We need a stirred lid for our 4 L glass bench bioreactor. The buyers are university and pilot labs, and we expect to make about 300 a year. The lid closes the vessel, stirs the culture and bubbles in up to 4 L/min of air at up to 0.5 bar gauge. It also takes at least two probes, an exhaust cooler and two feed lines, and it lets people take samples and harvest nearly all of the culture. Staff close it by hand. They wash it with detergent, wipe it with 70% ethanol and steam it at 121 °C on the vessel, with only the motor off. They also strip whatever traps culture, with hand tools.

It has to fit what we already have. The vessel has a 160 mm bore, a flat ground glass rim out to 185 mm and a floor 370 mm below that rim. Its clamp ring locates the lid in a 233 mm recess and has six M8 holes on a 215 mm circle, with threads starting 12 mm below the glass. The motor turns up to 1,250 rpm and gives 0.5 N m. Its sleeve has a 37 mm bore and a lock screw 61.5 mm above the lid. Its ten-tooth socket takes a 26 mm toothed end that stands 105 mm above the lid. Probes are the usual 12 mm ones with PG13.5 threads. The cooler has an M26 x 1 thread and an 18.8 mm spigot. Hoses are silicone, 6 mm bore for feeds and air, 5 mm for liquid drawn out.

Keep it under 300 mm across so that it goes into the labs' autoclaves, and under 7 kg. People will pick up the full vessel by it, about 20 kg in all. We're a small machine shop: no moulds or dies, and one welder who is free two days a week.

---

**What the vessel and motor settle**

Four litres in a 160 mm bore stand 4,000,000 / 20,100 = 199 mm deep, so the surface lies about 171 mm below the glass. The stirrer must reach past that from above and stay off the floor at 370 mm.

The pressure load acts inside the lid seal. At 0.5 bar over 173 mm it is 0.05 x 23,600 = 1,180 N, or 200 N a clamp screw. Lifting 20 kg adds 196 N. Neither is large. Steam, cleaning and a long shaft are the harder demands.

All wetted metal is 316L, electropolished, apart from the spring-steel seal spring and small bought pins and screws.

**Stirring inside 0.5 N m**

I use two pitched impellers, 70 mm across with three wide blades each, centred 307 and 222 mm below the lid's top face. The upper one is centred about 40 mm under the surface. At 1,250 rpm, with a power number of about 1.55 each, the pair takes 2 x 1.55 x 0.116 = 0.36 N m. Seal and bearing drag adds about 0.09. Power grows with the fifth power of diameter, so 80 mm impellers would ask for about 0.70 N m, more than the motor gives. The power number is an estimate to be tested.

Each hub is held by an M4 set screw, so its height can be changed.

**A shaft held only from above**

A foot bearing would steady the shaft, but it would run in the culture and need a seat on the glass floor. I hang the shaft from two 6001 bearings, 37 mm apart, in a housing above the lid. The lower impeller then hangs 328 mm below the lower bearing, and a side force on it appears about ten times larger there: (328 + 37) / 37. A wave washer preloads both bearings to take up their play.

The shaft is 14 mm below the bearings. Its stiffness at the lower impeller is about 26 N/mm, with 0.2 kg of effective mass: √(26,000 / 0.20) = 360 rad/s, or 3,400 rpm. A 10 mm shaft would come to about 2,200 rpm. The impellers also drag liquid with them and the bearings give a little, so I want at least twice the top speed on paper. The 14 mm shaft has it and the 10 mm one does not.

The toothed coupling is PPSU, which stands steam. Its key carries 0.5 / 0.005 = 100 N on about 13 mm², or 8 MPa.

**Keeping the culture in where the shaft passes**

A magnetic drive needs no rotating seal, but it puts bearings inside the vessel. A lip seal rubs on the shaft and wears it. I choose a face seal: a lapped carbon ring turning against a still silicon carbide seat. A spring of 2 mm wire, compressed from 28 to 15 mm, presses them together with 3 N/mm x 13 = 39 N.

The carbon floats on an O-ring, and two cheeks of a carrier drive it, so nothing clamps it out of flat. One loose 3 mm pin through the shaft backs the spring's collar and drives the carrier. The collar traps the pin. Push the collar up about 2 mm and the pin slides out. With the sparger and impellers off, the turning seal parts then come off by hand.

What passes the seal drains through a hole 3.5 mm above the lid, while the lower bearing starts at 17 mm.

**Closing on glass by hand**

Six knurled M8 screws go through tapped holes in the lid. A 6.4 mm waist lets each slide once its thread is through, so it stays captive. Half a newton metre gives 0.5 / (0.2 x 0.008) = 310 N a screw, 1.9 kN in all, against 1,180 N of pressure.

The 3.5 mm lid O-ring has a section of 9.6 mm². Its groove, 4.3 x 2.1 mm, offers 9.0 mm². It cannot swallow a nominal cord, so steel stays off the glass even when someone overtightens. A cord at its 3.4 mm limit, stretched 3%, has only 8.8 mm² and would fit, so the groove must become 1.9 mm deep.

**Fourteen ports inside a 160 mm circle**

There are three PG13.5 probe ports, three M26 x 1 ports (one for the cooler) and eight small ports. Welding the small fittings on would add 2,400 joints a year and fix them for good. Instead each fitting enters from below. A 14 mm flange stops it, an O-ring just above the flange seals it, and an M10 x 1 nut draws it up from above. Two flats in a keyhole stop it turning with its nut, which also keeps the sparger aimed. The outermost flanges reach a radius of 76 mm, 4 mm inside the glass.

The lid is 11 mm thick because the large ports need 9.5 mm for thread and seal. Pressure would bend a solid plate with only about 5 MPa. Outside 232 mm the rim thins to 5 mm, which saves 0.5 kg.

**Air in, liquid out**

An 8 mm pipe feeds a ring under the lower impeller with eight 1 mm holes above and one below that drains it. At 4 L/min the air leaves at 11 m/s at most, which costs very little pressure.

Welded shut, the ring could only be flushed, so a slotted cap screws into each end on an M7 x 0.75 thread. With both caps out, a flexible brush passes through the 6 mm bore. The thread leaves 0.5 mm of the 1 mm wall. Turned up with 0.3 N m, a cap presses on the ring's end with 0.3 / (0.2 x 0.007) = 210 N, which puts 18 MPa into that wall; the air pushes back with only 2 N. The caps need no O-rings, since any air that seeps past them still bubbles into the culture.

Two 6 mm dip tubes slide in glands. An O-ring seals each tube, and a slit PEEK ferrule under a cap nut only grips it. The barbs do not exceed 6 mm, so without its hose a tube can be pushed right through. The harvest tube ends 54 mm above the floor and has grooves for a soft hose that reaches the rest of the way. A steel tube down to the floor could strike the glass.

**Making 300 a year without moulds**

- The lid starts as a laser-cut blank and is turned, drilled and milled, with port threads and keyholes cut from above.
- Housing, fittings, nuts and plugs are turned from bar. Both bearing seats are one straight bore, cut in one chucking.
- The shaft is turned, then ground on its journals.
- The coupling is turned, milled and broached from bar; its tooth roots are round for an end mill.
- Blades are laser-cut. Impellers and sparger need 14 TIG joints a set, about 90 a week, or 16 x 60 / 90 = 11 minutes each in the welder's two days, to be timed. The sparger ring's ends are tapped in a split block that keeps the thin wall round.
- Handles are bent 10 mm rod.

Bearings, seal faces, lip seal, O-rings, pins, key, clip, wave washer and small screws are bought.

**Order of assembly**

1. Weld and electropolish the impellers and sparger, then screw in the sparger's two end caps.
2. Build the shaft, bearings, housing, cap and coupling as one spindle.
3. Screw on the handles, stand the spindle on the lid and screw the seat holder into it from below.
4. Add the carbon, carrier, spring, collar and pin, then the impellers.
5. Fit the sparger and small fittings from below, with their nuts above; then ferrules, cap nuts and dip tubes.
6. Add plugs, clamp screws and the lid O-ring.

**Check against the brief**

- Width under 300 mm: met, 260.
- Mass under 7 kg: met, 5.9.
- Vessel fit: met, 4 mm to the wall and about 32 mm to the floor, with a 232 mm step for the recess and about 10 mm of screw in the clamp ring's threads.
- Motor fit: open until the sleeve's length is known. The nominal sizes agree, with a groove from 60 to 63 mm for the lock screw and a toothed end that reaches 105 mm. The 37 mm band is turned to f7, 0.025 to 0.050 mm under size, so a sleeve bored to 37.00 mm or more slides on by hand; a band even 0.01 mm over size could jam in it. The housing starts to widen to 39 mm only 1.5 mm below the lock screw's axis: the buyer must say how far the sleeve reaches, and the band may have to run lower.
- Hoses: met, with barbs 20 to 27% over the bore.
- 1,250 rpm: met on calculation, critical speed about 3,400 rpm in air. To be tested in liquid.
- 0.5 N m: about 0.45 needed. To be tested.
- 0.5 bar: strength met: even with half the metal cut away at the ports and triple stress at their edges, the lid sees 5 x 2 x 3 = 30 MPa of the 170 at which 316L yields; tightness to be tested by pressure decay.
- Air, 4 L/min: met on calculation, as liquid and holes take about 0.02 bar of the 0.5.
- Ports: met, with three for probes, three feed nipples and one for the cooler, bored 19 mm for its spigot.
- Lifting 20 kg: met. A handle sees 98 x 100 / 4 / 98 = 25 MPa, or twice that if one handle takes it all, still far below yield.
- Samples: met, the second dip tube ends about 145 mm under the surface.
- Harvest: met only with about 65 mm of hose on the tube, not yet drawn. Bare, it leaves 1.1 L.
- Steam and cleaning: missed until the lid has a relief valve. Materials suit, except that common FKM ages in steam, so the cap's lip seal must be a peroxide-cured grade; bearing life after repeated steaming is to be tested. Steam at 121 °C stands at about 1.05 bar gauge, twice what the lid is figured for, so a vessel left shut could burst its glass when the autoclave vents. Before release, one of the two spare M26 ports must get a steam-proof relief valve that opens just above 0.5 bar; the flow it has to pass is still to be worked out, and the glass must be rated for the pressure the valve lets build up at that flow. The model doesn't have the valve yet.
- Closing by hand: to be tested. Four knobs stand only 6 mm from a handle leg, so every knob also has a screwdriver slot.
- Stripping with hand tools: met for the shaft seal, impellers, port fittings and sparger, though the seat holder needs a thin 32 mm spanner. A screwdriver takes out the sparger's end caps, and a flexible brush then passes through the ring. The pipe takes a brush about 0.4 m long from its nipple.

Three more weak spots stay open. One seal face alone separates culture from room; the buyer must say whether any culture calls for a double seal. The open spring and pin need careful washing, and a shroud if a soiling test leaves residue. The two inner small ports, at 39 mm radius, suit only short fittings, since a 6 mm tube there would pass 1 mm from the blades; the lid must be marked to say so.

design.py (build123d, millimetres) builds the pieces and their assembly, and ends with product, the parts list, where each made piece names the folder of its shop programs. Its other words: bodies: what moves as one, the first standing still; joins: how the copies of a body hold; joints: a tree, each at 0 in the pose drawn; stops: copies that meet at the end of a range; springs: their two ends; order: each copy with the way it comes from, and how far; show: about six seconds of the product at work; stands: false if it is held, hung or bolted down; mounted: what a wall, door or bench holds; part_of: the larger machine; carries: the load of its use; yearly: how many are made in a year; spec: the ratings, loads, sizes and flows of such a product; aside: pushed off its place meanwhile; tolerances: datums, sizes and fits that matter, by piece. Part 1 of 2:

FILE: design.py
"""Headplate with stirrer, ring sparger and dip tubes for a 4 L glass bioreactor.

Heights (_Z) run along the shaft from the plate's top face, and angles (_AT) round it."""
from math import atan2, cos, degrees, radians, sin, tan

from build123d import *


STEEL = "stainless steel 316L"  # 1.4435
SPRING_STEEL = "stainless spring steel 301"
UP = (Align.CENTER, Align.CENTER, Align.MIN)
DOWN = (Align.CENTER, Align.CENTER, Align.MAX)
EDGE, HEAD_EDGE = 0.5, 0.8  # chamfers
SLOT_W, SLOT_DEPTH = 1.5, 2  # for a screwdriver
UNDERCUT, RELIEF = 0.8, 2  # depth and width at the end of a thread
PLAY = 0.1  # of a spigot in its bore
SQUEEZE, GROOVE_W = 0.8, 1.4  # an O-ring's fitted height and its groove's width, in cords
DRILL_POINT = tan(radians(31))

# Headplate
PLATE_D, PLATE_T, RIM_T, BOSS_D = 260, 11, 5, 232
LID_RING = (160, 3.5)  # bore, cord; stretched 3% over the groove's inner wall; seals on the flange of a vessel of 160 bore
LID_GROOVE_D, LID_GROOVE_W = 169, 4.3
LID_GROOVE_DEPTH = 2.1  # the groove cannot take the whole cord, so the steel stays off the glass
CENTRE_HOLE, SMALL_HOLE, SMALL_HOLE_DEPTH = 30.2, 11.5, 4.5  # the bores in which O-rings seal
KEYHOLE_D, KEYHOLE_FLATS, KEYHOLE_CORNER = 11.3, 10.2, 2.1  # above a small port's bore; keeps its insert from turning
PORT_R, PORT_DEPTH, TAP_LEAD = 66, 9.5, 1.5  # the lead is in pitches
LARGE_PORT = (26, 1, 25, 19)  # M26 x 1, its core, the bore below
PROBE_PORT = (20.4, 1.41, 19, 12.4)  # PG13.5 to DIN 40430, for 12 mm electrodes
PROBE_RELIEF_D, PROBE_RELIEF_H = 20.8, 3.5  # the thread runs out into it, so that a probe screws down to the floor
LARGE_AT, PROBE_AT = (250, 312, 90), (281, 10, 170)  # the plugged ones first
SMALL_R, SPARGER_AT, LONG_AT, SHORT_AT, GLAND_AT = 69, 120, (60, 140), 200, (220, 40)
BLIND_R, BLIND_AT = 39, (200, 340)

# Clamp screws: the waist slides in the plate's tapped hole, and the thread keeps them captive
BOLT_R, BOLT_AT = 107.5, range(30, 360, 60)
BOLT_THREAD, BOLT_CORE, BOLT_L, BOLT_THREAD_L, WAIST_D, WAIST_LEAD = (8, 1.25), 6.8, 34, 10, 6.4, 0.6
KNOB_D, KNOB_H, NECK_D, NECK_H = 17, 15, 11, 3  # the lathe knurls the knob, which is drawn plain
BOLT_LIFTS = (0, *[19] * 5)
BOLT_FREE = BOLT_L - BOLT_THREAD_L - PLATE_T  # the travel of the waist
BOLT_SLOTS_AT = (50, 80, 70, 135, 170, 45)

# Handles
HANDLE_D, HANDLE_X, HANDLE_SPAN, HANDLE_H, HANDLE_BEND = 10, 112.5, 100, 38, 15
HANDLE_SCREW, HANDLE_SINK = 5, 11.2  # ISO 10642
HANDLE_SCREW_L, HANDLE_CLEAR, HANDLE_CORE, HANDLE_TAPPED, HANDLE_DRILLED = 12, 5.5, 4.2, 10, 13

# Bearing housing
HOUSING_D, HOUSING_H, BAND_D, BAND_EDGE = 39, 72, 37, 1  # the motor's sleeve centres on the band
LOCK_GROOVE_D, LOCK_GROOVE_Z, LOCK_GROOVE_W = 34.5, 60, 3  # takes the motor's lock screw
CAP_D, CAP_H, CAP_ROUND = 34, 6, 3
BEARING, BEARING_RACES, BEARING_Z = (12, 28, 8), (17.1, 17.7), (17, 54)  # 6001
FINE_THREAD, FINE_CORE = (30, 1), 29  # at both ends of the housing
FOOT_TAPPED, FOOT_DEPTH, TOP_TAPPED, TOP_DEPTH, WEB_BORE = 12.5, 14.5, 6.5, 8.5, 22
DOWEL_D, DOWEL_L, DOWEL_PROUD, DOWEL_HOLE, DOWEL_R, DOWEL_AT = 2, 8, 3, 2.3, 17.3, 90  # leads the motor's reaction into the plate
WEEP_D, WEEP_Z, WEEP_W, WEEP_AT = 2, 3.5, 3, 270  # holes and a ring groove drain what passes the face seal, well below the bearings
CAP_BORE, CAP_RECESS, CAP_NOSE, CAP_THREAD_L = 12.4, 2, 27.8, 6
CAP_SEAL, CAP_SEAL_WALL, CAP_SEAL_LIP = (12, 18, 3), 0.8, 11.6  # keeps wash water and condensate out
PEG_D, PEG_R, PEG_DEPTH = 3, 12, 3  # holes for a pin spanner
SPACER_D, SPACER_BORE = 16, 12.2  # between the inner rings
WAVE_D, WAVE_BORE, WAVE_T, WAVE_GAP, WAVE_FREE = 27, 21, 0.3, 1.2, 2.5  # preloads both bearings with 40 N
CLIP_GROOVE_D, CLIP_T, CLIP_D = 9, 1.1, 18.5  # DIN 6799
WAVE_Z = BEARING_Z[1] + BEARING[2]
CLIP_Z = WAVE_Z + PLAY
CLIP_TOP_Z = CLIP_Z + CLIP_T + 0.05
PILOT_TOP_Z, FOOT_THREAD_Z = WEEP_Z - WEEP_W / 2, WEEP_Z + WEEP_W / 2

# Shaft and coupling
SHAFT_D, SHAFT_PLAY, SHAFT_END_Z, SHAFT_LEAD = 14, 0.04, -330, 1.5
JOURNAL_D, SHANK_D, STUB_D = 12.01, 11.95, 10
RELIEVED_D, SHANK_END_D, RAMP = 11.7, 11.2, 1  # between the journals; ramps lead the bearings and the cap's seal on
KEY_W, KEY_L, KEY_Z, KEYWAY_FLOOR, KEYWAY_TOP = 3, 14, 81, 3.2, 6.4  # DIN 6885 A; the keyways from the axis
COUPLING_Z, COUPLING_D, COUPLING_COLLAR, COUPLING_H = 80, 31, 7, 25
TEETH, TOOTH_TIP_D, TOOTH_ROOT_D, TOOTH_ROOT_R = 10, 26, 19, 2.1
TOOTH_END_D, TOOTH_LEAD, NOSE_D, NOSE_H = 23, 4, 15, 1.5
WASHER_D, WASHER_T, END_SCREW, END_SINK = 12, 3.5, (4, 0.7), 8.96  # ISO 10642
END_SCREW_L, END_CLEAR, END_TAPPED, END_DRILLED = 12, 4.5, 11, 14
COUPLING_FLOAT = 0.2  # the washer bears on the shaft, and leaves the plastic room to grow in steam
GRUB, M4_CORE, COUPLING_GRUB_L, ROTOR_AT = (4, 0.7), 3.3, 8, 170
SHAFT_TOP_Z = COUPLING_Z + COUPLING_H - WASHER_T
GRUB_Z = COUPLING_Z + COUPLING_COLLAR / 2

# Face seal: a spring presses the turning carbon ring against the still seat
HOLDER_D, HOLDER_T, HOLDER_FLATS = 36, 2.5, 32  # a thin spanner screws the holder into the pinned housing, with 15 N m
HOLDER_BORE, HOLDER_TOP_Z, HOLDER_RING, HOLDER_RING_Z = 19, 11, (26.5, 2), -8.7  # the seat is pushed out through the bore
SEAT_D, SEAT_BORE, SEAT_H, SEAT_RING, SEAL_Z = 25, 16, 8, (21.5, 2), -13
CARBON_D, CARBON_PROUD = 24, 2
CARBON_BORE, CARBON_H, CARBON_FLATS = 14.4, 5, 22  # it floats on its O-ring, and two cheeks of the carrier drive it by its flats
TRACK_D, TRACK_BORE, TRACK_H = 23, 17, 1  # the carbon's lapped nose runs wholly on the seat
CARRIER_D, CARRIER_HEAD, COLLAR_D, COLLAR_H, COLLAR_SLOT = 27, 4.5, 26, 4, 1
SPRING_D, SPRING_WIRE, SPRING_COILS, SPRING_L, SPRING_FREE = 27, 2, 3, 15, 28  # 39 N
SLEEVE_D, SLEEVE_BORE, CARRIER_GUIDE, PILOT_D, PILOT_H = 17.5, 15, 10, 22, 2
SHAFT_RING, SHAFT_RING_SEAT = (13.5, 1.8), 16.9  # in the back of the carbon
# One loose pin backs the collar and drives the carrier. The collar's pocket traps it; with the collar pushed up it slides out
PIN_D, PIN_L, PIN_POCKET, SEAL_TRAVEL = 3, 22, 24, 1
PIN_HOLE, PIN_MOUTH, PIN_MOUTH_ANGLE = PIN_D + PLAY, 5, 120  # the shaft's O-ring passes over the countersunk mouths
CARRIER_L, CHEEK_H = CARRIER_HEAD + SPRING_L + COLLAR_H, CARBON_H - CARBON_PROUD
CARRIER_Z = SEAL_Z - CARBON_PROUD
SPRING_Z = CARRIER_Z - CARRIER_HEAD - SPRING_L
COLLAR_Z = SPRING_Z - COLLAR_H
PIN_Z = COLLAR_Z + PIN_D / 2

# Impellers
IMPELLER_Z, IMPELLER_AT = (-307, -222), 70
HUB_D, HUB_H, HUB_GRUB_L, HUB_GRUB_AT = 22, 12, 4, 60
BLADES, BLADE_T, BLADE_PITCH, BLADE_ARC = 3, 1.5, -35, 155
BLADE_R, BLADE_INNER_R, BLADE_CORNER = 35, 17, 1.5
STALK_D, STALK_END_R = 5, 23
SOCKET_D, SOCKET_R, NOTCH_W = STALK_D + PLAY, 9.5, 5.3

# Small ports: an insert enters from below, and its nut draws it up with 3 N m
FLANGE_D, FLANGE_T, STEM_THREAD, BLIND_TOP_Z, NIPPLE_Z = 14, 3, (10, 1), 6, 5
STEM_CORE, STEM_RING, STEM_RING_Z, STEM_THREAD_Z = 9, (9, 1.5), -8.7, -1
STEM_KEY_D, STEM_KEY_Z, STEM_FLATS = 11, -6.8, KEYHOLE_FLATS - PLAY  # lies in the plate's keyhole
FLANGE_Z = -PLATE_T - FLANGE_T
NUT_AF, NUT_H, HEX_CHAMFER = 13, 4, (6.3, 7.7, 0.8)  # from this radius to that, so deep
NIPPLE_D, NIPPLE_NECK, NIPPLE_BORE = 7.6, 6.8, 5  # for hose of 6 bore
LONG_H, SHORT_H, SPARGER_PORT_H = 24, 15, 20
BARB, BARB_PITCH = (2, 3, 4.5), 6  # from the tip to the ends of its lead-in, crest and back

# Dip tubes: an O-ring in the gland's foot seals; the cap nut wedges a slit ferrule onto the tube, which only holds it
CAP_NUT_Z, CAP_NUT_H = 6, 13
GLAND_TOP_Z, GLAND_BORE, TUBE_RING, TUBE_RING_Z = 12, 6.2, (6, 1.5), -12.1
FERRULE_Z, FERRULE_D, FERRULE_H, FERRULE_NOSE, FERRULE_CONE = 10.5, 8.6, 6.5, 6.8, 20
FERRULE_MOUTH, FERRULE_SLIT = 6.6, 1
CAP_NUT_DEPTH = FERRULE_Z + FERRULE_H - CAP_NUT_Z
CAP_NUT_TAPPED = CAP_NUT_DEPTH - RELIEF
TUBE_D, TUBE_WALL, TUBE_TOP_Z, TUBE_L = 6, 1, 37, 364
TUBE_NECK, TUBE_BARB_L, TUBE_LEAD = 5.4, 14, 0.8  # for hose of 5 bore
HOSE_GROOVES, HOSE_GROOVE_W = (6, 8, 10), 1  # hold a hose that reaches the vessel's floor

# Sparger
PIPE_D, PIPE_WALL, PIPE_BEND, PIPE_TURN = 8, 1, 16, 65
RING_R, RING_Z, RING_ARC, RING_STRAIGHT, RING_CAP_H = 25, -345, 260, 12, 4
PIPE_SOCKET, PIPE_SHORT = 2, 2.5  # the pipe ends short of the ring's centre line
RING_THREAD, RING_TAPPED, RING_CAP_L = (7, 0.75), 7, 5  # the caps screw out, so that a brush can pass through the ring
RING_INLET, GAS_HOLE, GAS_AT = 5, 1, range(30, 130, 30)
PIPE_TOP_Z = FLANGE_Z + PIPE_SOCKET
PIPE_KNEE_Z = RING_Z + (SMALL_R - RING_R) / tan(radians(PIPE_TURN))
PIPE_WAY = (sin(radians(PIPE_TURN)), 0, cos(radians(PIPE_TURN)))  # from the ring to the knee

# Plugs
LARGE_PLUG, PROBE_PLUG, PLUG_SLOTS_AT = (28.5, 15), (23, 12), (70, 45, 110)  # heads: across, high
LARGE_RING, PROBE_RING, PROBE_HOLLOW, PLUG_RELIEF = (19, 2), (14, 2), 10, 1.5
NECK_STRETCH, BEAD_STRETCH, BEAD_H, BEAD_Z = 0.3, 0.9, 0.3, 0.2 - PORT_DEPTH  # over the O-ring's bore: an undercut neck keeps it on the plug


def polar(radius, angle, z=0):
    return radius * cos(radians(angle)), radius * sin(radians(angle)), z


def radial(angle, z=0, radius=0):
    """A place whose z points away from the axis."""
    return Plane(polar(radius, angle, z), x_dir=polar(1, angle + 90), z_dir=polar(1, angle)).location


def section(*points):
    """The half section through (radius, height) points."""
    with BuildSketch(Plane.XZ) as half:
        Polygon(*points, align=None)
    return half.sketch


def rims(builder, diameter):
    """The circular edges of that diameter, lowest first."""
    return sorted((e for e in builder.edges().filter_by(GeomType.CIRCLE) if abs(2 * e.radius - diameter) < 1e-6), key=lambda e: e.arc_center.Z)


def groove(bore, ring, z):
    """Points of an O-ring's groove in a spigot that enters this bore."""
    skin, root, half = (bore - PLAY) / 2, bore / 2 - SQUEEZE * ring[1], GROOVE_W * ring[1] / 2
    return [(skin, z - half), (root, z - half), (root, z + half), (skin, z + half)]


def flanged(flange_d, flange_t, hole, ring, ring_z, top):
    """Points of what enters the plate from below: a flange, and a spigot with an O-ring groove."""
    rim, skin, foot = flange_d / 2, (hole - PLAY) / 2, -PLATE_T - flange_t
    return [(rim - EDGE, foot), (rim, foot + EDGE), (rim, -PLATE_T), (skin, -PLATE_T), *groove(hole, ring, ring_z), (skin, top)]


def threaded(thread, relief_z, thread_z, top):
    """Points of a relief and the thread above it."""
    r = thread[0] / 2
    return [(r - UNDERCUT, relief_z), (r - UNDERCUT, thread_z), (r, thread_z), (r, top - UNDERCUT), (r - UNDERCUT, top)]


def barbs(crest, neck, top, count):
    tips = [top - k * BARB_PITCH for k in reversed(range(count))]
    return [p for tip in tips for p in ((neck / 2, tip - BARB[2]), (crest / 2, tip - BARB[1]), (crest / 2, tip - BARB[0]), (neck / 2, tip))]


def keyhole():
    with BuildSketch() as hole:
        Circle(KEYHOLE_D / 2)
        Rectangle(KEYHOLE_FLATS, 2 * KEYHOLE_D, mode=Mode.INTERSECT)
        fillet([v for v in hole.vertices() if abs(v.Y) > PLAY], KEYHOLE_CORNER)
    return hole.sketch


def flats(across, low, high):
    """What two flats take away."""
    with BuildPart() as waste:
        with Locations((-across, 0, low), (across, 0, low)):
            Box(across, 2 * across, high - low, align=UP)
    return waste.part


def tapped_depth(port):
    return PORT_DEPTH - TAP_LEAD * port[1]


def thread_depth(port):
    return PORT_DEPTH - PROBE_RELIEF_H if port == PROBE_PORT else tapped_depth(port)


def plug_depth(port):
    """The probe plug is threaded to its shoulder, like a probe; the large plug stays clear of what the tap's lead leaves unfinished."""
    return PORT_DEPTH - SQUEEZE * PROBE_RING[1] - port[1] / 2 if port == PROBE_PORT else tapped_depth(port) - TAP_LEAD * port[1]


def ring_end(side):
    """An end of the sparger ring, looking out."""
    out = Vector(polar(1, side * (RING_ARC / 2 + 90)))
    return Plane(Vector(polar(RING_R, side * RING_ARC / 2)) + out * RING_STRAIGHT, z_dir=out)


BOLTS = [polar(BOLT_R, a) for a in BOLT_AT]
PORTS = {port: [polar(PORT_R, a) for a in angles] for port, angles in ((LARGE_PORT, LARGE_AT), (PROBE_PORT, PROBE_AT))}
SMALL_PORTS = [polar(SMALL_R, a) for a in (SPARGER_AT, *LONG_AT, SHORT_AT, *GLAND_AT)] + [polar(BLIND_R, a) for a in BLIND_AT]
HANDLE_FEET = [(x * HANDLE_X, y * HANDLE_SPAN / 2) for x in (1, -1) for y in (1, -1)]
GAS_HOLES = [polar(RING_R, side * a) for side in (1, -1) for a in GAS_AT]
DOWEL = polar(DOWEL_R, DOWEL_AT)
BLADES_AT = range(0, 360, 360 // BLADES)
KEY_SEAT = radial(0, KEY_Z + KEY_L / 2, KEYWAY_FLOOR)


def make_ring(outer, bore, height):
    with BuildPart() as ring:
        Cylinder(outer / 2, height, align=UP)
        Hole(bore / 2)
    return ring.part


def make_headplate():
    with BuildPart() as plate:
        Cylinder(PLATE_D / 2, RIM_T, align=DOWN)
        Cylinder(BOSS_D / 2, PLATE_T, align=DOWN)
        Hole(CENTRE_HOLE / 2)
        with Locations(*[(x, y, -PLATE_T) for x, y, _ in SMALL_PORTS]):
            Cylinder(SMALL_HOLE / 2, SMALL_HOLE_DEPTH, align=UP, mode=Mode.SUBTRACT)
        with BuildSketch():
            with Locations(*SMALL_PORTS):
                add(keyhole())
        extrude(amount=-PLATE_T, mode=Mode.SUBTRACT)
        for port, places in PORTS.items():
            thread, _, core, bore = port
            with Locations(*places):
                CounterBoreHole(bore / 2, core / 2, PORT_DEPTH)
                Hole(thread / 2, thread_depth(port))
        with Locations(*[(x, y, -PORT_DEPTH) for x, y, _ in PORTS[PROBE_PORT]]):
            Cylinder(PROBE_RELIEF_D / 2, PROBE_RELIEF_H, align=UP, mode=Mode.SUBTRACT)
        with Locations(*BOLTS):
            Hole(BOLT_THREAD[0] / 2)
        mouths = [rim for port, places in PORTS.items() for d in (port[0], port[3]) for rim in rims(plate, d)[-len(places):]]
        chamfer([*rims(plate, PLATE_D), rims(plate, BOSS_D)[0], rims(plate, CENTRE_HOLE)[0], *rims(plate, SMALL_HOLE)[:len(SMALL_PORTS)],
                 *rims(plate, BOLT_THREAD[0]), *mouths], EDGE)
        with Locations(DOWEL):
            Hole(DOWEL_HOLE / 2, DOWEL_PROUD + EDGE)
        with Locations(*[Location((x, y, -RIM_T), (180, 0, 0)) for x, y in HANDLE_FEET]):
            CounterSinkHole(HANDLE_CLEAR / 2, HANDLE_SINK / 2, counter_sink_angle=90)
        with BuildSketch(Plane.XY.offset(-PLATE_T)):
            Circle((LID_GROOVE_D + LID_GROOVE_W) / 2)
            Circle((LID_GROOVE_D - LID_GROOVE_W) / 2, mode=Mode.SUBTRACT)
        extrude(amount=LID_GROOVE_DEPTH, mode=Mode.SUBTRACT)
    return plate.part


def make_clamp_screw():
    r, waist, start, top = BOLT_THREAD[0] / 2, WAIST_D / 2, BOLT_THREAD_L - BOLT_L, NECK_H + KNOB_H
    with BuildPart() as screw:
        revolve(section((0, -BOLT_L), (r - UNDERCUT, -BOLT_L), (r, UNDERCUT - BOLT_L), (r, start - WAIST_LEAD), (r - WAIST_LEAD, start), (waist, start),
                        (waist, 0), (NECK_D / 2, 0), (NECK_D / 2, NECK_H), (KNOB_D / 2, NECK_H), (KNOB_D / 2, top), (0, top)), Axis.Z)
        chamfer(rims(screw, KNOB_D), HEAD_EDGE)
        with Locations((0, 0, top)):
            Box(KNOB_D, SLOT_W, SLOT_DEPTH, align=DOWN, mode=Mode.SUBTRACT)
    return screw.part


def make_handle():
    half = HANDLE_SPAN / 2
    with BuildPart() as handle:
        with BuildLine(Plane.YZ):
            FilletPolyline((-half, 0), (-half, HANDLE_H), (half, HANDLE_H), (half, 0), radius=HANDLE_BEND)
        with BuildSketch(Plane((0, -half, 0))):
            Circle(HANDLE_D / 2)
        sweep()
        with Locations((0, -half), (0, half)):
            Hole(HANDLE_SCREW / 2, HANDLE_TAPPED)
            Hole(HANDLE_CORE / 2, HANDLE_DRILLED)
    return handle.part


def make_bearing_housing():
    thread, core, seat, band, lock = FINE_THREAD[0] / 2, FINE_CORE / 2, BEARING[1] / 2, BAND_D / 2, LOCK_GROOVE_Z + LOCK_GROOVE_W
    outside = [(HOUSING_D / 2, 0), (HOUSING_D / 2, LOCK_GROOVE_Z - BAND_EDGE), (band, LOCK_GROOVE_Z), (LOCK_GROOVE_D / 2, LOCK_GROOVE_Z),
               (LOCK_GROOVE_D / 2, lock), (band, lock), (band, HOUSING_H - BAND_EDGE), (band - BAND_EDGE, HOUSING_H)]
    top = [(thread, HOUSING_H), (thread, HOUSING_H - TOP_TAPPED), (core, HOUSING_H - TOP_TAPPED), (core, HOUSING_H - TOP_DEPTH),
           (seat, HOUSING_H - TOP_DEPTH - EDGE), (seat, BEARING_Z[0]), (WEB_BORE / 2, BEARING_Z[0])]
    foot = [(WEB_BORE / 2, FOOT_DEPTH), (core, FOOT_DEPTH), (core, FOOT_TAPPED), (thread, FOOT_TAPPED), (thread, FOOT_THREAD_Z),
            (CENTRE_HOLE / 2, FOOT_THREAD_Z), (CENTRE_HOLE / 2, 0)]
    with BuildPart() as housing:
        revolve(section(*outside, *top, *foot), Axis.Z)
        with Locations(DOWEL):
            Hole(DOWEL_D / 2, DOWEL_L - DOWEL_PROUD)
        with Locations(radial(WEEP_AT, WEEP_Z)):
            Cylinder(WEEP_D / 2, HOUSING_D, align=UP, mode=Mode.SUBTRACT)
    return housing.part


def make_bearing_cap():
    r, nose, foot = FINE_THREAD[0] / 2, CAP_NOSE / 2, WAVE_Z + WAVE_GAP - HOUSING_H
    with BuildPart() as cap:
        revolve(section((WAVE_BORE / 2, foot), (nose, foot), (nose, -CAP_THREAD_L), (r - UNDERCUT, -CAP_THREAD_L), (r, UNDERCUT - CAP_THREAD_L), (r, -PLUG_RELIEF),
                        (r - UNDERCUT, -PLUG_RELIEF), (r - UNDERCUT, 0), (CAP_D / 2, 0), (CAP_D / 2, CAP_H), (CAP_BORE / 2, CAP_H),
                        (CAP_BORE / 2, foot + CAP_RECESS), (WAVE_BORE / 2, foot + CAP_RECESS)), Axis.Z)
        fillet(rims(cap, CAP_D)[-1], CAP_ROUND)
        with Locations((0, 0, CAP_H)):
            Hole(CAP_SEAL[1] / 2, CAP_SEAL[2])
        chamfer(rims(cap, CAP_SEAL[1])[-1], EDGE)
        with Locations((-PEG_R, 0, CAP_H), (PEG_R, 0, CAP_H)):
            Hole(PEG_D / 2, PEG_DEPTH)
    return cap.part


def make_bearing_spacer():
    return make_ring(SPACER_D, SPACER_BORE, BEARING_Z[1] - BEARING_Z[0] - BEARING[2])


def make_key():
    with BuildPart() as key:
        with BuildSketch():
            SlotOverall(KEY_L, KEY_W, rotation=90)
        extrude(amount=KEY_W)
    return key.part


def make_shaft():
    r, journal, relieved, shank, stub = (SHAFT_D - SHAFT_PLAY) / 2, JOURNAL_D / 2, RELIEVED_D / 2, SHANK_D / 2, (STUB_D - SHAFT_PLAY) / 2
    low, high = BEARING_Z[0] + BEARING[2] + RAMP, BEARING_Z[1] - RAMP
    wet = [(0, SHAFT_END_Z), (r - EDGE, SHAFT_END_Z), (r, SHAFT_END_Z + SHAFT_LEAD), (r, BEARING_Z[0])]
    journals = [(journal, BEARING_Z[0]), (journal, low), (relieved, low + RAMP), (relieved, high - RAMP), (journal, high), (journal, CLIP_Z - EDGE), (relieved, CLIP_Z)]
    top = [(CLIP_GROOVE_D / 2, CLIP_Z), (CLIP_GROOVE_D / 2, CLIP_TOP_Z), (shank, CLIP_TOP_Z), (shank, COUPLING_Z - RAMP), (SHANK_END_D / 2, COUPLING_Z),
           (stub, COUPLING_Z), (stub, SHAFT_TOP_Z - EDGE), (stub - EDGE, SHAFT_TOP_Z), (0, SHAFT_TOP_Z)]
    with BuildPart() as shaft:
        revolve(section(*wet, *journals, *top), Axis.Z)
        with Locations((0, 0, SHAFT_TOP_Z)):
            Hole(END_SCREW[0] / 2, END_TAPPED)
            Hole(M4_CORE / 2, END_DRILLED)
        with Locations(KEY_SEAT):
            add(make_key(), mode=Mode.SUBTRACT)
        with Locations(radial(0, PIN_Z, r), radial(180, PIN_Z, r)):
            CounterSinkHole(PIN_HOLE / 2, PIN_MOUTH / 2, r, counter_sink_angle=PIN_MOUTH_ANGLE)
    return shaft.part


def tooth_gap():
    """The gap on +x, between two teeth with parallel flanks."""
    half = 180 / TEETH
    touch = Vector(TOOTH_ROOT_D / 2 + TOOTH_ROOT_R, 0) + Vector(polar(TOOTH_ROOT_R, 90 + half))
    out = touch + Vector(polar(COUPLING_D / 4, half))
    with BuildSketch() as gap:
        with BuildLine():
            ThreePointArc(touch, (TOOTH_ROOT_D / 2, 0), (touch.X, -touch.Y))
            Polyline(touch, out, (out.X, -out.Y), (touch.X, -touch.Y))
        make_face()
    return gap.sketch


def make_coupling():
    tip, end = TOOTH_TIP_D / 2, COUPLING_H - NOSE_H
    with BuildPart() as coupling:
        revolve(section((0, 0), (COUPLING_D / 2, 0), (COUPLING_D / 2, COUPLING_COLLAR), (tip, COUPLING_COLLAR), (tip, end - TOOTH_LEAD), (TOOTH_END_D / 2, end),
                        (NOSE_D / 2 + NOSE_H, end), (NOSE_D / 2, COUPLING_H), (0, COUPLING_H)), Axis.Z)
        chamfer(rims(coupling, COUPLING_D), EDGE)
        with Locations((0, 0, COUPLING_H)):
            CounterBoreHole(STUB_D / 2, WASHER_D / 2 + PLAY, WASHER_T + COUPLING_FLOAT)
        Box(KEYWAY_TOP, KEY_W + PLAY, COUPLING_H, align=(Align.MIN, Align.CENTER, Align.MIN), mode=Mode.SUBTRACT)
        with BuildSketch(Plane.XY.offset(COUPLING_COLLAR)):
            with PolarLocations(0, TEETH):
                add(tooth_gap())
        extrude(amount=COUPLING_H, mode=Mode.SUBTRACT)
        with Locations(radial(0, COUPLING_COLLAR / 2)):
            Cylinder(GRUB[0] / 2, COUPLING_D, align=UP, mode=Mode.SUBTRACT)
    return coupling.part


def make_end_washer():
    with BuildPart() as washer:
        Cylinder(WASHER_D / 2, WASHER_T, align=DOWN)
        CounterSinkHole(END_CLEAR / 2, END_SINK / 2, counter_sink_angle=90)
    return washer.part


def make_seat_holder():
    foot, floor = -PLATE_T - HOLDER_T, SEAL_Z + SEAT_H
    outside = flanged(HOLDER_D, HOLDER_T, CENTRE_HOLE, HOLDER_RING, HOLDER_RING_Z, PILOT_TOP_Z) + threaded(FINE_THREAD, PILOT_TOP_Z, FOOT_THREAD_Z, HOLDER_TOP_Z)
    with BuildPart() as holder:
        revolve(section(*outside, (HOLDER_BORE / 2, HOLDER_TOP_Z), (HOLDER_BORE / 2, floor), (SEAT_D / 2, floor), (SEAT_D / 2, foot + 2 * EDGE), (SEAT_D / 2 + EDGE, foot)), Axis.Z)
        add(flats(HOLDER_FLATS, foot, -PLATE_T), mode=Mode.SUBTRACT)
        with Locations(radial(90, WEEP_Z)):
            Hole(WEEP_D / 2)
    return holder.part


def make_face_carrier():
    bore, pilot = (SHAFT_D + PLAY) / 2, -CARRIER_HEAD - PILOT_H
    with BuildPart() as carrier:
        revolve(section((SLEEVE_BORE / 2, -CARRIER_L), (SLEEVE_D / 2, -CARRIER_L), (SLEEVE_D / 2, pilot), (PILOT_D / 2, pilot), (PILOT_D / 2, -CARRIER_HEAD),
                        (CARRIER_D / 2, -CARRIER_HEAD), (CARRIER_D / 2, 0), (bore, 0), (bore, -CARRIER_GUIDE), (SLEEVE_BORE / 2, -CARRIER_GUIDE - RAMP)), Axis.Z)
        Box(CARRIER_D, CARBON_FLATS + PLAY, CHEEK_H, align=DOWN, mode=Mode.SUBTRACT)
        with Locations((0, 0, -CARRIER_L)):
            Box(CARRIER_D, PIN_HOLE, PIN_D + SEAL_TRAVEL, align=UP, mode=Mode.SUBTRACT)
    return carrier.part


def make_seal_spring():
    return make_ring(SPRING_D, SPRING_D - 2 * SPRING_WIRE, SPRING_L)


def make_spring_collar():
    with BuildPart() as collar:
        Cylinder(COLLAR_D / 2, COLLAR_H, align=UP)
        Cylinder(PILOT_D / 2, COLLAR_H + PILOT_H, align=UP)
        Hole((SLEEVE_D + PLAY) / 2)
        Box(2 * COLLAR_D, PIN_HOLE, COLLAR_SLOT, align=UP, mode=Mode.SUBTRACT)
        with BuildSketch():
            SlotOverall(PIN_POCKET, PIN_HOLE)
        extrude(amount=PIN_D, mode=Mode.SUBTRACT)
    return collar.part


def make_impeller_hub():
    with BuildPart() as hub:
        Cylinder(HUB_D / 2, HUB_H)
        Hole(SHAFT_D / 2)
        chamfer(hub.edges().filter_by(GeomType.CIRCLE), EDGE)
        with Locations(*[radial(a, radius=SOCKET_R) for a in BLADES_AT]):
            Cylinder(SOCKET_D / 2, HUB_D, align=UP, mode=Mode.SUBTRACT)
            Cone(0, SOCKET_D / 2, DRILL_POINT * SOCKET_D / 2, align=DOWN, mode=Mode.SUBTRACT)
        with Locations(radial(HUB_GRUB_AT)):
            Cylinder(GRUB[0] / 2, HUB_D, align=UP, mode=Mode.SUBTRACT)
    return hub.part


def make_blade_stalk():
    r, top = STALK_D / 2, STALK_END_R - SOCKET_R
    shoulder, foot = -DRILL_POINT * PLAY / 2, -DRILL_POINT * (SOCKET_D - r) / 2
    with BuildPart() as stalk:
        revolve(section((0, foot), (r / 2, foot), (r, shoulder), (r, top - EDGE), (r - EDGE, top), (0, top)), Axis.Z)
    return stalk.part


def make_blade():
    with BuildPart() as blade:
        with BuildSketch() as outline:
            with BuildLine():
                outer = CenterArc((0, 0), BLADE_R, -BLADE_ARC / 2, BLADE_ARC)
                inner = CenterArc((0, 0), BLADE_INNER_R, -BLADE_ARC / 2, BLADE_ARC)
                Line(outer @ 0, inner @ 0)
                Line(outer @ 1, inner @ 1)
            make_face()
            fillet(outline.vertices(), BLADE_CORNER)
            Rectangle(2 * STALK_END_R, NOTCH_W, mode=Mode.SUBTRACT)
        extrude(amount=BLADE_T / 2, both=True)
    return blade.part


def make_insert(thread_top, *rest):
    """The stem of a small port's insert; rest are the points from the top of its thread back to its foot."""
    relief = STEM_THREAD_Z - RELIEF
    with BuildPart() as insert:
        revolve(section(*flanged(FLANGE_D, FLANGE_T, SMALL_HOLE, STEM_RING, STEM_RING_Z, STEM_KEY_Z), (STEM_KEY_D / 2, STEM_KEY_Z), (STEM_KEY_D / 2, relief),
                        *threaded(STEM_THREAD, relief, STEM_THREAD_Z, thread_top), *rest), Axis.Z)
        add(flats(STEM_FLATS, STEM_KEY_Z, relief), mode=Mode.SUBTRACT)
    return insert.part


def make_nipple(top, count=2):
    return make_insert(NIPPLE_Z, (NIPPLE_NECK / 2, NIPPLE_Z), *barbs(NIPPLE_D, NIPPLE_NECK, top, count), (NIPPLE_BORE / 2, top), (NIPPLE_BORE / 2, FLANGE_Z))


def make_long_nipple():
    return make_nipple(LONG_H)


def make_short_nipple():
    return make_nipple(SHORT_H, 1)


def make_sparger_port():
    with BuildPart() as port:
        add(make_nipple(SPARGER_PORT_H))
        with Locations((0, 0, FLANGE_Z)):
            Hole((PIPE_D + PLAY) / 2, PIPE_SOCKET)
    return port.part


def make_blind_plug():
    return make_insert(BLIND_TOP_Z, (0, BLIND_TOP_Z), (0, FLANGE_Z))


def make_tube_gland():
    bore, slope = GLAND_BORE / 2, tan(radians(FERRULE_CONE))
    mouth = FERRULE_NOSE / 2 + (GLAND_TOP_Z - FERRULE_Z) * slope
    with BuildPart() as gland:
        add(make_insert(GLAND_TOP_Z, (mouth, GLAND_TOP_Z), (bore, GLAND_TOP_Z - (mouth - bore) / slope), (bore, FLANGE_Z)))
        with Locations((0, 0, TUBE_RING_Z)):
            Cylinder(TUBE_D / 2 + SQUEEZE * TUBE_RING[1], GROOVE_W * TUBE_RING[1], mode=Mode.SUBTRACT)
    return gland.part


def make_ferrule():
    cone = (FERRULE_D - FERRULE_NOSE) / 2 / tan(radians(FERRULE_CONE))
    with BuildPart() as ferrule:
        revolve(section((0, 0), (FERRULE_NOSE / 2, 0), (FERRULE_D / 2, cone), (FERRULE_D / 2, FERRULE_H), (0, FERRULE_H)), Axis.Z)
        with Locations((0, 0, FERRULE_H)):
            CounterSinkHole(TUBE_D / 2, FERRULE_MOUTH / 2, counter_sink_angle=60)
        Box(FERRULE_D, FERRULE_SLIT, FERRULE_H, align=(Align.MIN, Align.CENTER, Align.MIN), mode=Mode.SUBTRACT)
    return ferrule.part


def make_hexagon(height):
    inner, outer, deep = HEX_CHAMFER
    with BuildPart() as hexagon:
        with BuildSketch():
            RegularPolygon(NUT_AF / 2, 6, major_radius=False)
        extrude(amount=height)
        revolve(section((0, 0), (inner, 0), (outer, deep), (outer, height - deep), (inner, height), (0, height)), Axis.Z, mode=Mode.INTERSECT)
    return hexagon.part


def make_port_nut():
    with BuildPart() as nut:
        add(make_hexagon(NUT_H))
        Hole(STEM_THREAD[0] / 2)
    return nut.part


def make_cap_nut():
    with BuildPart() as nut:
        add(make_hexagon(CAP_NUT_H))
        Hole(GLAND_BORE / 2)
        Hole(STEM_CORE / 2, CAP_NUT_DEPTH)
        Hole(STEM_THREAD[0] / 2, CAP_NUT_TAPPED)
    return nut.part


def make_sample_tube():
    r, bore = TUBE_D / 2, TUBE_D / 2 - TUBE_WALL
    with BuildPart() as tube:
        revolve(section((bore, -TUBE_L), (TUBE_NECK / 2, -TUBE_L), (r, TUBE_LEAD - TUBE_L), (r, -TUBE_BARB_L), (TUBE_NECK / 2, BARB[0] - TUBE_BARB_L),
                        *barbs(TUBE_D, TUBE_NECK, 0, 2), (bore, 0)), Axis.Z)
    return tube.part


def make_harvest_tube():
    with BuildPart() as tube:
        add(make_sample_tube())
        with Locations(*[(0, 0, height - TUBE_L) for height in HOSE_GROOVES]):
            add(make_ring(2 * TUBE_D, TUBE_NECK, HOSE_GROOVE_W), mode=Mode.SUBTRACT)
    return tube.part


def make_sparger_pipe():
    with BuildPart() as pipe:
        with BuildLine(Plane.XZ):
            FilletPolyline((SMALL_R, PIPE_TOP_Z), (SMALL_R, PIPE_KNEE_Z), (RING_R + PIPE_SHORT * PIPE_WAY[0], RING_Z + PIPE_SHORT * PIPE_WAY[2]), radius=PIPE_BEND)
        with BuildSketch(Plane((SMALL_R, 0, PIPE_TOP_Z))):
            Circle(PIPE_D / 2)
            Circle(PIPE_D / 2 - PIPE_WALL, mode=Mode.SUBTRACT)
        sweep()
        with Locations(Plane((RING_R, 0, RING_Z), z_dir=(0, 1, 0))):
            Hole((PIPE_D + PLAY) / 2, PIPE_D)
    return pipe.part


def make_sparger_ring():
    with BuildPart() as ring:
        with BuildLine():
            arc = CenterArc((0, 0), RING_R, -RING_ARC / 2, RING_ARC)
            Line(ring_end(-1).origin, arc @ 0)
            Line(arc @ 1, ring_end(1).origin)
        with BuildSketch(ring_end(-1)):
            Circle(PIPE_D / 2)
            Circle(PIPE_D / 2 - PIPE_WALL, mode=Mode.SUBTRACT)
        sweep()
        with Locations(Plane((RING_R, 0, 0), z_dir=PIPE_WAY)):
            Cylinder(RING_INLET / 2, PIPE_D, align=UP, mode=Mode.SUBTRACT)
        with Locations(ring_end(1), ring_end(-1)):
            Hole(RING_THREAD[0] / 2, RING_TAPPED)
        with Locations(*GAS_HOLES):
            Cylinder(GAS_HOLE / 2, PIPE_D, align=UP, mode=Mode.SUBTRACT)
        with Locations((RING_R, 0)):  # drains the ring
            Cylinder(GAS_HOLE / 2, PIPE_D, align=DOWN, mode=Mode.SUBTRACT)
    return ring.part


def make_sparger_cap():
    r, root = RING_THREAD[0] / 2, RING_THREAD[0] / 2 - UNDERCUT
    with BuildPart() as cap:
        revolve(section((0, -RING_CAP_L), (root, -RING_CAP_L), (r, UNDERCUT - RING_CAP_L), (r, -PLUG_RELIEF), (root, -PLUG_RELIEF), (root, 0),
                        (PIPE_D / 2, 0), (PIPE_D / 2, RING_CAP_H), (0, RING_CAP_H)), Axis.Z)
        chamfer(rims(cap, PIPE_D)[-1], EDGE)
        with Locations((0, 0, RING_CAP_H)):
            Box(PIPE_D, SLOT_W, SLOT_DEPTH, align=DOWN, mode=Mode.SUBTRACT)
    return cap.part


def make_plug(port, head, ring, *nose):
    """Its head seats on the plate, and its shoulder then squeezes the O-ring on the port's floor."""
    r, root, end, shoulder = port[0] / 2, port[2] / 2 - EDGE, -plug_depth(port), SQUEEZE * ring[1] - PORT_DEPTH
    bead = (ring[0] + BEAD_STRETCH) / 2
    neck = [(bead, BEAD_Z), (bead, BEAD_Z + BEAD_H), ((ring[0] + NECK_STRETCH) / 2, shoulder), (root, shoulder)]
    land = [(root, end - port[1] / 2)] if end - port[1] / 2 > shoulder + PLAY else []
    with BuildPart() as plug:
        revolve(section(*nose, *neck, *land, (r, end), (r, -PLUG_RELIEF), (root, -PLUG_RELIEF), (root, 0), (head[0] / 2, 0), (head[0] / 2, head[1]), (0, head[1])), Axis.Z)
        chamfer(rims(plug, head[0])[-1], HEAD_EDGE)
        with Locations((0, 0, head[1])):
            Box(head[0], SLOT_W, SLOT_DEPTH, align=DOWN, mode=Mode.SUBTRACT)
    return plug.part


def make_large_plug():
    nose = LARGE_PORT[3] / 2 - PLAY
    return make_plug(LARGE_PORT, LARGE_PLUG, LARGE_RING, (0, -PLATE_T), (nose - EDGE, -PLATE_T), (nose, EDGE - PLATE_T), (nose, BEAD_Z))


def make_probe_plug():
    with BuildPart() as plug:
        add(make_plug(PROBE_PORT, PROBE_PLUG, PROBE_RING, (0, BEAD_Z)))
        with Locations((0, 0, BEAD_Z)):
            Hole(PROBE_HOLLOW / 2, PROBE_HOLLOW)
    return plug.part


def make_o_ring(bore, cord):
    with BuildPart() as ring:
        Torus((bore + cord) / 2, cord / 2)
    return ring.part


def make_seal_seat():
    skin = (SEAT_D - PLAY) / 2
    with BuildPart() as seat:
        revolve(section((SEAT_BORE / 2, 0), (skin, 0), *groove(SEAT_D, SEAT_RING, SEAT_H / 2), (skin, SEAT_H), (SEAT_BORE / 2, SEAT_H)), Axis.Z)
    return seat.part


def make_carbon_face():
    with BuildPart() as face:
        add(make_ring(CARBON_D, CARBON_BORE, CARBON_H - TRACK_H))
        add(flats(CARBON_FLATS, 0, CHEEK_H + EDGE / 2), rotation=(0, 0, 90), mode=Mode.SUBTRACT)
        Hole(SHAFT_RING_SEAT / 2, GROOVE_W * SHAFT_RING[1])
        with Locations((0, 0, CARBON_H - TRACK_H)):
            add(make_ring(TRACK_D, TRACK_BORE, TRACK_H))
    return face.part


def make_cap_seal():
    """Its lip looks up, toward the wet."""
    r, lip, heel, wall, high = CAP_SEAL[1] / 2, CAP_SEAL_LIP / 2, CAP_BORE / 2 + EDGE, CAP_SEAL_WALL, CAP_SEAL[2]
    with BuildPart() as seal:
        revolve(section((heel, 0), (r, 0), (r, high), (r - wall, high), (r - wall, wall), (heel + wall / 2, wall), (lip + wall, high - wall / 2), (lip, high - wall)), Axis.Z)
    return seal.part


def make_housing_pin():
    with BuildPart() as pin:
        add(make_ring(DOWEL_D, 0.6 * DOWEL_D, DOWEL_L))
        Box(DOWEL_D, 0.1 * DOWEL_D, DOWEL_L, align=(Align.MIN, Align.CENTER, Align.MIN), mode=Mode.SUBTRACT)
    return pin.part


def make_wave_washer():
    r, high = BEARING[1] / 2, WAVE_GAP + WAVE_T  # its three waves are drawn as one bow, nearly as fitted
    with BuildPart() as washer:
        with BuildSketch(Plane.XZ):
            with BuildLine():
                lower = ThreePointArc((-r, 0), (0, high - WAVE_T), (r, 0))
                upper = ThreePointArc((-r, WAVE_T), (0, high), (r, WAVE_T))
                Line(lower @ 0, upper @ 0)
                Line(lower @ 1, upper @ 1)
            make_face()
        extrude(amount=r, both=True)
        add(make_ring(WAVE_D, WAVE_BORE, 2 * high), mode=Mode.INTERSECT)
    return washer.part


def make_circlip():
    with BuildPart() as clip:
        add(make_ring(CLIP_D, CLIP_GROOVE_D, CLIP_T))
        Box(0.85 * CLIP_GROOVE_D, CLIP_D, CLIP_T, align=(Align.CENTER, Align.MIN, Align.MIN), mode=Mode.SUBTRACT)
    return clip.part


def make_drive_pin():
    with BuildPart() as pin:
        Cylinder(PIN_D / 2, PIN_L, align=UP)
        chamfer(rims(pin, PIN_D), 0.1 * PIN_D)
    return pin.part


def make_screw(d, length, key, head=0):
    """A socket screw: countersunk, or a set screw if it has no head."""
    crown = [(d / 2, (d - head) / 2), (head / 2, 0)] if head else [(d / 2, 0)]
    with BuildPart() as screw:
        revolve(section((0, -length), (0.4 * d, -length), (d / 2, 0.1 * d - length), *crown, (0, 0)), Axis.Z)
        with BuildSketch():
            RegularPolygon(key / 2, 6, major_radius=False)
        extrude(amount=-0.4 * d, mode=Mode.SUBTRACT)
    return screw.part


TILT = degrees(atan2(PLATE_D / 2 + polar(SMALL_R, GLAND_AT[0])[1] - TUBE_D / 2, TUBE_L - TUBE_TOP_Z - RIM_T + EDGE))
POSE = Pos(Z=PLATE_D / 2 * cos(radians(TILT)) + (RIM_T - EDGE) * sin(radians(TILT))) * Rot(X=90 - TILT)


def place(z=0, radius=0, angle=0, turn=0):
    return POSE * Location(polar(radius, angle, z), (0, 0, turn))

if __name__ == "__main__":
    rotor, sparger_ring = place(turn=ROTOR_AT), place(RING_Z, turn=SPARGER_AT)
    hubs = [place(z, turn=IMPELLER_AT) for z in IMPELLER_Z]
    blades = [hub * Rot(Z=a) * Rot(X=BLADE_PITCH) for hub in hubs for a in BLADES_AT]
    assembly = Compound(children=[
        place() * make_headplate(),  # Headplate-1
        place(LID_GROOVE_DEPTH - PLATE_T - LID_RING[1] / 2) * make_o_ring(LID_GROOVE_D - LID_GROOVE_W - PLAY, LID_RING[1]),  # Lid O-ring-1
        *[place(lift, BOLT_R, a, turn) * make_clamp_screw() for a, lift, turn in zip(BOLT_AT, BOLT_LIFTS, BOLT_SLOTS_AT)],  # Clamp screw
        *[place(0, HANDLE_X, a) * make_handle() for a in (0, 180)],  # Handle
        *[POSE * Location((x, y, -RIM_T), (180, 0, 0)) * make_screw(HANDLE_SCREW, HANDLE_SCREW_L, 3, HANDLE_SINK) for x, y in HANDLE_FEET],  # Handle screw, thread lock
        place() * make_bearing_housing(),  # Bearing housing-1
        place(-DOWEL_PROUD, DOWEL_R, DOWEL_AT) * make_housing_pin(),  # Housing pin-1
        place(HOUSING_H) * make_bearing_cap(),  # Bearing cap-1
        place(HOUSING_H + CAP_H - CAP_SEAL[2]) * make_cap_seal(),  # Cap seal-1
        *[place(z) * make_ring(BEARING[1], BEARING_RACES[1], BEARING[2]) for z in BEARING_Z],  # Bearing outer ring
        *[place(z) * make_ring(BEARING_RACES[0], BEARING[0], BEARING[2]) for z in BEARING_Z],  # Bearing inner ring
        place(BEARING_Z[0] + BEARING[2]) * make_bearing_spacer(),  # Bearing spacer-1
        place(WAVE_Z) * make_wave_washer(),  # Wave washer-1
        place(CLIP_Z) * make_circlip(),  # Circlip-1
        rotor * make_shaft(),  # Shaft-1
        rotor * KEY_SEAT * make_key(),  # Key-1
        rotor * Pos(Z=COUPLING_Z) * make_coupling(),  # Coupling-1
        rotor * radial(0, GRUB_Z, KEYWAY_FLOOR + KEY_W + COUPLING_GRUB_L) * make_screw(GRUB[0], COUPLING_GRUB_L, 2),  # Coupling set screw, nylon patch-1
        place(COUPLING_Z + COUPLING_H) * make_end_washer(),  # End washer-1
        place(COUPLING_Z + COUPLING_H) * make_screw(END_SCREW[0], END_SCREW_L, 2.5, END_SINK),  # End screw, thread lock-1
        place(turn=SPARGER_AT) * make_seat_holder(),  # Seat holder-1
        place(HOLDER_RING_Z) * make_o_ring(*HOLDER_RING),  # Holder O-ring-1
        place(SEAL_Z) * make_seal_seat(),  # Seal seat-1
        place(SEAL_Z + SEAT_H / 2) * make_o_ring(*SEAT_RING),  # Seat O-ring-1
        rotor * Pos(Z=SEAL_Z - CARBON_H) * make_carbon_face(),  # Carbon face-1
        rotor * Pos(Z=CARRIER_Z) * make_face_carrier(),  # Face carrier-1
        place(SEAL_Z - CARBON_H + GROOVE_W * SHAFT_RING[1] / 2) * make_o_ring(*SHAFT_RING),  # Shaft O-ring-1
        place(SPRING_Z) * make_seal_spring(),  # Seal spring-1
        rotor * Pos(Z=COLLAR_Z) * make_spring_collar(),  # Spring collar-1
        rotor * radial(0, PIN_Z, -PIN_L / 2) * make_drive_pin(),  # Drive pin-1
        *[hub * make_impeller_hub() for hub in hubs],  # Impeller hub
        *[blade * radial(0, radius=SOCKET_R) * make_blade_stalk() for blade in blades],  # Blade stalk
        *[blade * make_blade() for blade in blades],  # Blade
        *[hub * radial(HUB_GRUB_AT, 0, (SHAFT_D - SHAFT_PLAY) / 2 + HUB_GRUB_L) * make_screw(GRUB[0], HUB_GRUB_L, 2) for hub in hubs],  # Hub set screw
        place(0, SMALL_R, SPARGER_AT) * make_sparger_port(),  # Sparger port-1
        place(turn=SPARGER_AT) * make_sparger_pipe(),  # Sparger pipe-1
        sparger_ring * make_sparger_ring(),  # Sparger ring-1
        *[sparger_ring * ring_end(side).location * make_sparger_cap() for side in (1, -1)],  # Sparger cap
        *[place(0, SMALL_R, a) * make_long_nipple() for a in LONG_AT],  # Long nipple
        place(0, SMALL_R, SHORT_AT) * make_short_nipple(),  # Short nipple-1
        *[place(0, SMALL_R, a) * make_tube_gland() for a in GLAND_AT],  # Tube gland
        *[place(0, BLIND_R, a) * make_blind_plug() for a in BLIND_AT],  # Blind plug
        *[place(STEM_RING_Z) * Pos(port) * make_o_ring(*STEM_RING) for port in SMALL_PORTS],  # Insert O-ring
        *[place() * Pos(port) * make_port_nut() for port in SMALL_PORTS],  # Port nut
        *[place(TUBE_RING_Z, SMALL_R, a) * make_o_ring(*TUBE_RING) for a in GLAND_AT],  # Tube O-ring
        *[place(FERRULE_Z, SMALL_R, a) * make_ferrule() for a in GLAND_AT],  # Ferrule
        *[place(CAP_NUT_Z, SMALL_R, a) * make_cap_nut() for a in GLAND_AT],  # Cap nut
        place(TUBE_TOP_Z, SMALL_R, GLAND_AT[0]) * make_harvest_tube(),  # Harvest tube-1
        place(TUBE_TOP_Z, SMALL_R, GLAND_AT[1]) * make_sample_tube(),  # Sample tube-1
        *[place(0, PORT_R, a, turn) * make_large_plug() for a, turn in zip(LARGE_AT[:2], PLUG_SLOTS_AT)],  # Large plug
        *[place(SQUEEZE * LARGE_RING[1] / 2 - PORT_DEPTH, PORT_R, a) * make_o_ring(*LARGE_RING) for a in LARGE_AT[:2]],  # Large plug O-ring
        place(0, PORT_R, PROBE_AT[0], PLUG_SLOTS_AT[2]) * make_probe_plug(),  # Probe plug-1
        place(SQUEEZE * PROBE_RING[1] / 2 - PORT_DEPTH, PORT_R, PROBE_AT[0]) * make_o_ring(*PROBE_RING),  # Probe plug O-ring-1
    ])


def at(z, radius=0, angle=0):
    return list(place(z, radius, angle).position)


def way(*direction):
    return list((POSE * Pos(*direction)).position - POSE.position)


def copies(name, count):
    return [f"{name}-{k + 1}" for k in range(count)]


def made(name, material=STEEL, finish="polished stainless steel", **more):
    return {name: {"folder": name.lower().replace(" ", "_"), "material": material, "finish": finish, **more}}


def bought(name, part, material="stainless steel 316", finish="stainless steel", **more):
    return {name: {"bought": part, "material": material, "finish": finish, **more}}


def o_ring(name, size):
    return bought(name, "ORING {}x{}".format(*size), "rubber EPDM", "black rubber")


def thread(size, low, high, male=True, centre=(0, 0)):
    return {"male": male, "d": size[0], "pitch": size[1], "from": [*centre[:2], low], "to": [*centre[:2], high]}


def slide(name, on, where, travel, **more):
    return {"name": name, "type": "slide", "on": on, "moves": name, "at": where, "axis": ABOVE, "range": travel, **more}


def screw(name, where, pitch, low, high, **more):
    return {"name": name, "type": "screw", "on": "frame", "moves": name, "at": where, "axis": ABOVE, "pitch": pitch,
            "range": [360 * low / pitch, 360 * high / pitch], "comes_out": True, **more}


def put(names, direction, travel):
    return {"put": [names] if isinstance(names, str) else names, "from": direction, "travel": travel}


def group(name, first, *steps):
    return {"group": name, "steps": [{"put": [first]}, *steps]}


def act(name, grip, where, by, curve, **move):
    return {"act": name, "grip": grip, "at": where, "hold": "Headplate-1", "by": by, "from": curve[0][0], "to": curve[-1][0], "curve": curve, "source": "estimated", **move}


ABOVE, BELOW = way(0, 0, 1), way(0, 0, -1)
INSERTS = ["Sparger port-1", *copies("Long nipple", 2), "Short nipple-1", *copies("Tube gland", 2), *copies("Blind plug", 2)]
TUBES = ["Harvest tube-1", "Sample tube-1"]
PLUGS = {"Large plug-1": (LARGE_AT[0], LARGE_PORT), "Large plug-2": (LARGE_AT[1], LARGE_PORT), "Probe plug-1": (PROBE_AT[0], PROBE_PORT)}
ARMS = {k: {BLADES * (k - 1) + n: IMPELLER_AT + a for n, a in enumerate(BLADES_AT, 1)} for k in (1, 2)}  # each impeller's blades, and their angles
STEM = [thread(STEM_THREAD, STEM_THREAD_Z, NIPPLE_Z)]
SEALED_BEARING = "BEARING 6001-2RS C3, steam-proof PFPE grease"
GRUB_WAY = way(*polar(1, IMPELLER_AT + HUB_GRUB_AT))
TO_SPARGER, TO_BLADES, TO_SEAL = 13.6, 47.3, COLLAR_Z - IMPELLER_Z[1] - HUB_H / 2  # how far the impellers slide
TO_BARB = TUBE_TOP_Z - TUBE_BARB_L - CAP_NUT_Z - CAP_NUT_H  # a dip tube goes down until its hose meets the cap nut
PARKED = -360 * BOLT_LIFTS[1] / BOLT_THREAD[1]

product = {
    "name": "Bioreactor headplate with stirrer",
    "yearly": 300,
    "part_of": "bioreactor",
    "stands": False,
    "mounted": ["Headplate-1"],  # at work it is clamped on the vessel, with the shaft upright
    "pieces": {
        **made("Headplate", threads=[*[thread(port, -thread_depth(port), 0, False, centre) for port, places in PORTS.items() for centre in places],
                                     *[thread(BOLT_THREAD, -PLATE_T, 0, False, centre) for centre in BOLTS]]),
        **made("Clamp screw", threads=[thread(BOLT_THREAD, -BOLT_L, BOLT_THREAD_L - BOLT_L)]),
        **made("Handle"),
        **made("Bearing housing", threads=[thread(FINE_THREAD, FOOT_THREAD_Z, FOOT_TAPPED, False), thread(FINE_THREAD, HOUSING_H - TOP_TAPPED, HOUSING_H, False)]),
        **made("Bearing cap", threads=[thread(FINE_THREAD, -CAP_THREAD_L, -PLUG_RELIEF)]),
        **made("Bearing spacer"),
        **made("Shaft"),
        **made("Coupling", "PPSU", "#b4bac4 plastic"),
        **made("End washer"),
        **made("Seat holder", threads=[thread(FINE_THREAD, FOOT_THREAD_Z, HOLDER_TOP_Z)]),
        **made("Face carrier"),
        **made("Seal spring", SPRING_STEEL),
        **made("Spring collar"),
        **made("Impeller hub"),
        **made("Blade stalk"),
        **made("Blade"),
        **made("Sparger port", threads=STEM),
        **made("Sparger pipe"),
        **made("Sparger ring", threads=[{**thread(RING_THREAD, -RING_TAPPED, 0, False), "from": list((ring_end(side).location * Pos(Z=-RING_TAPPED)).position),
                                         "to": list(ring_end(side).location.position)} for side in (1, -1)]),
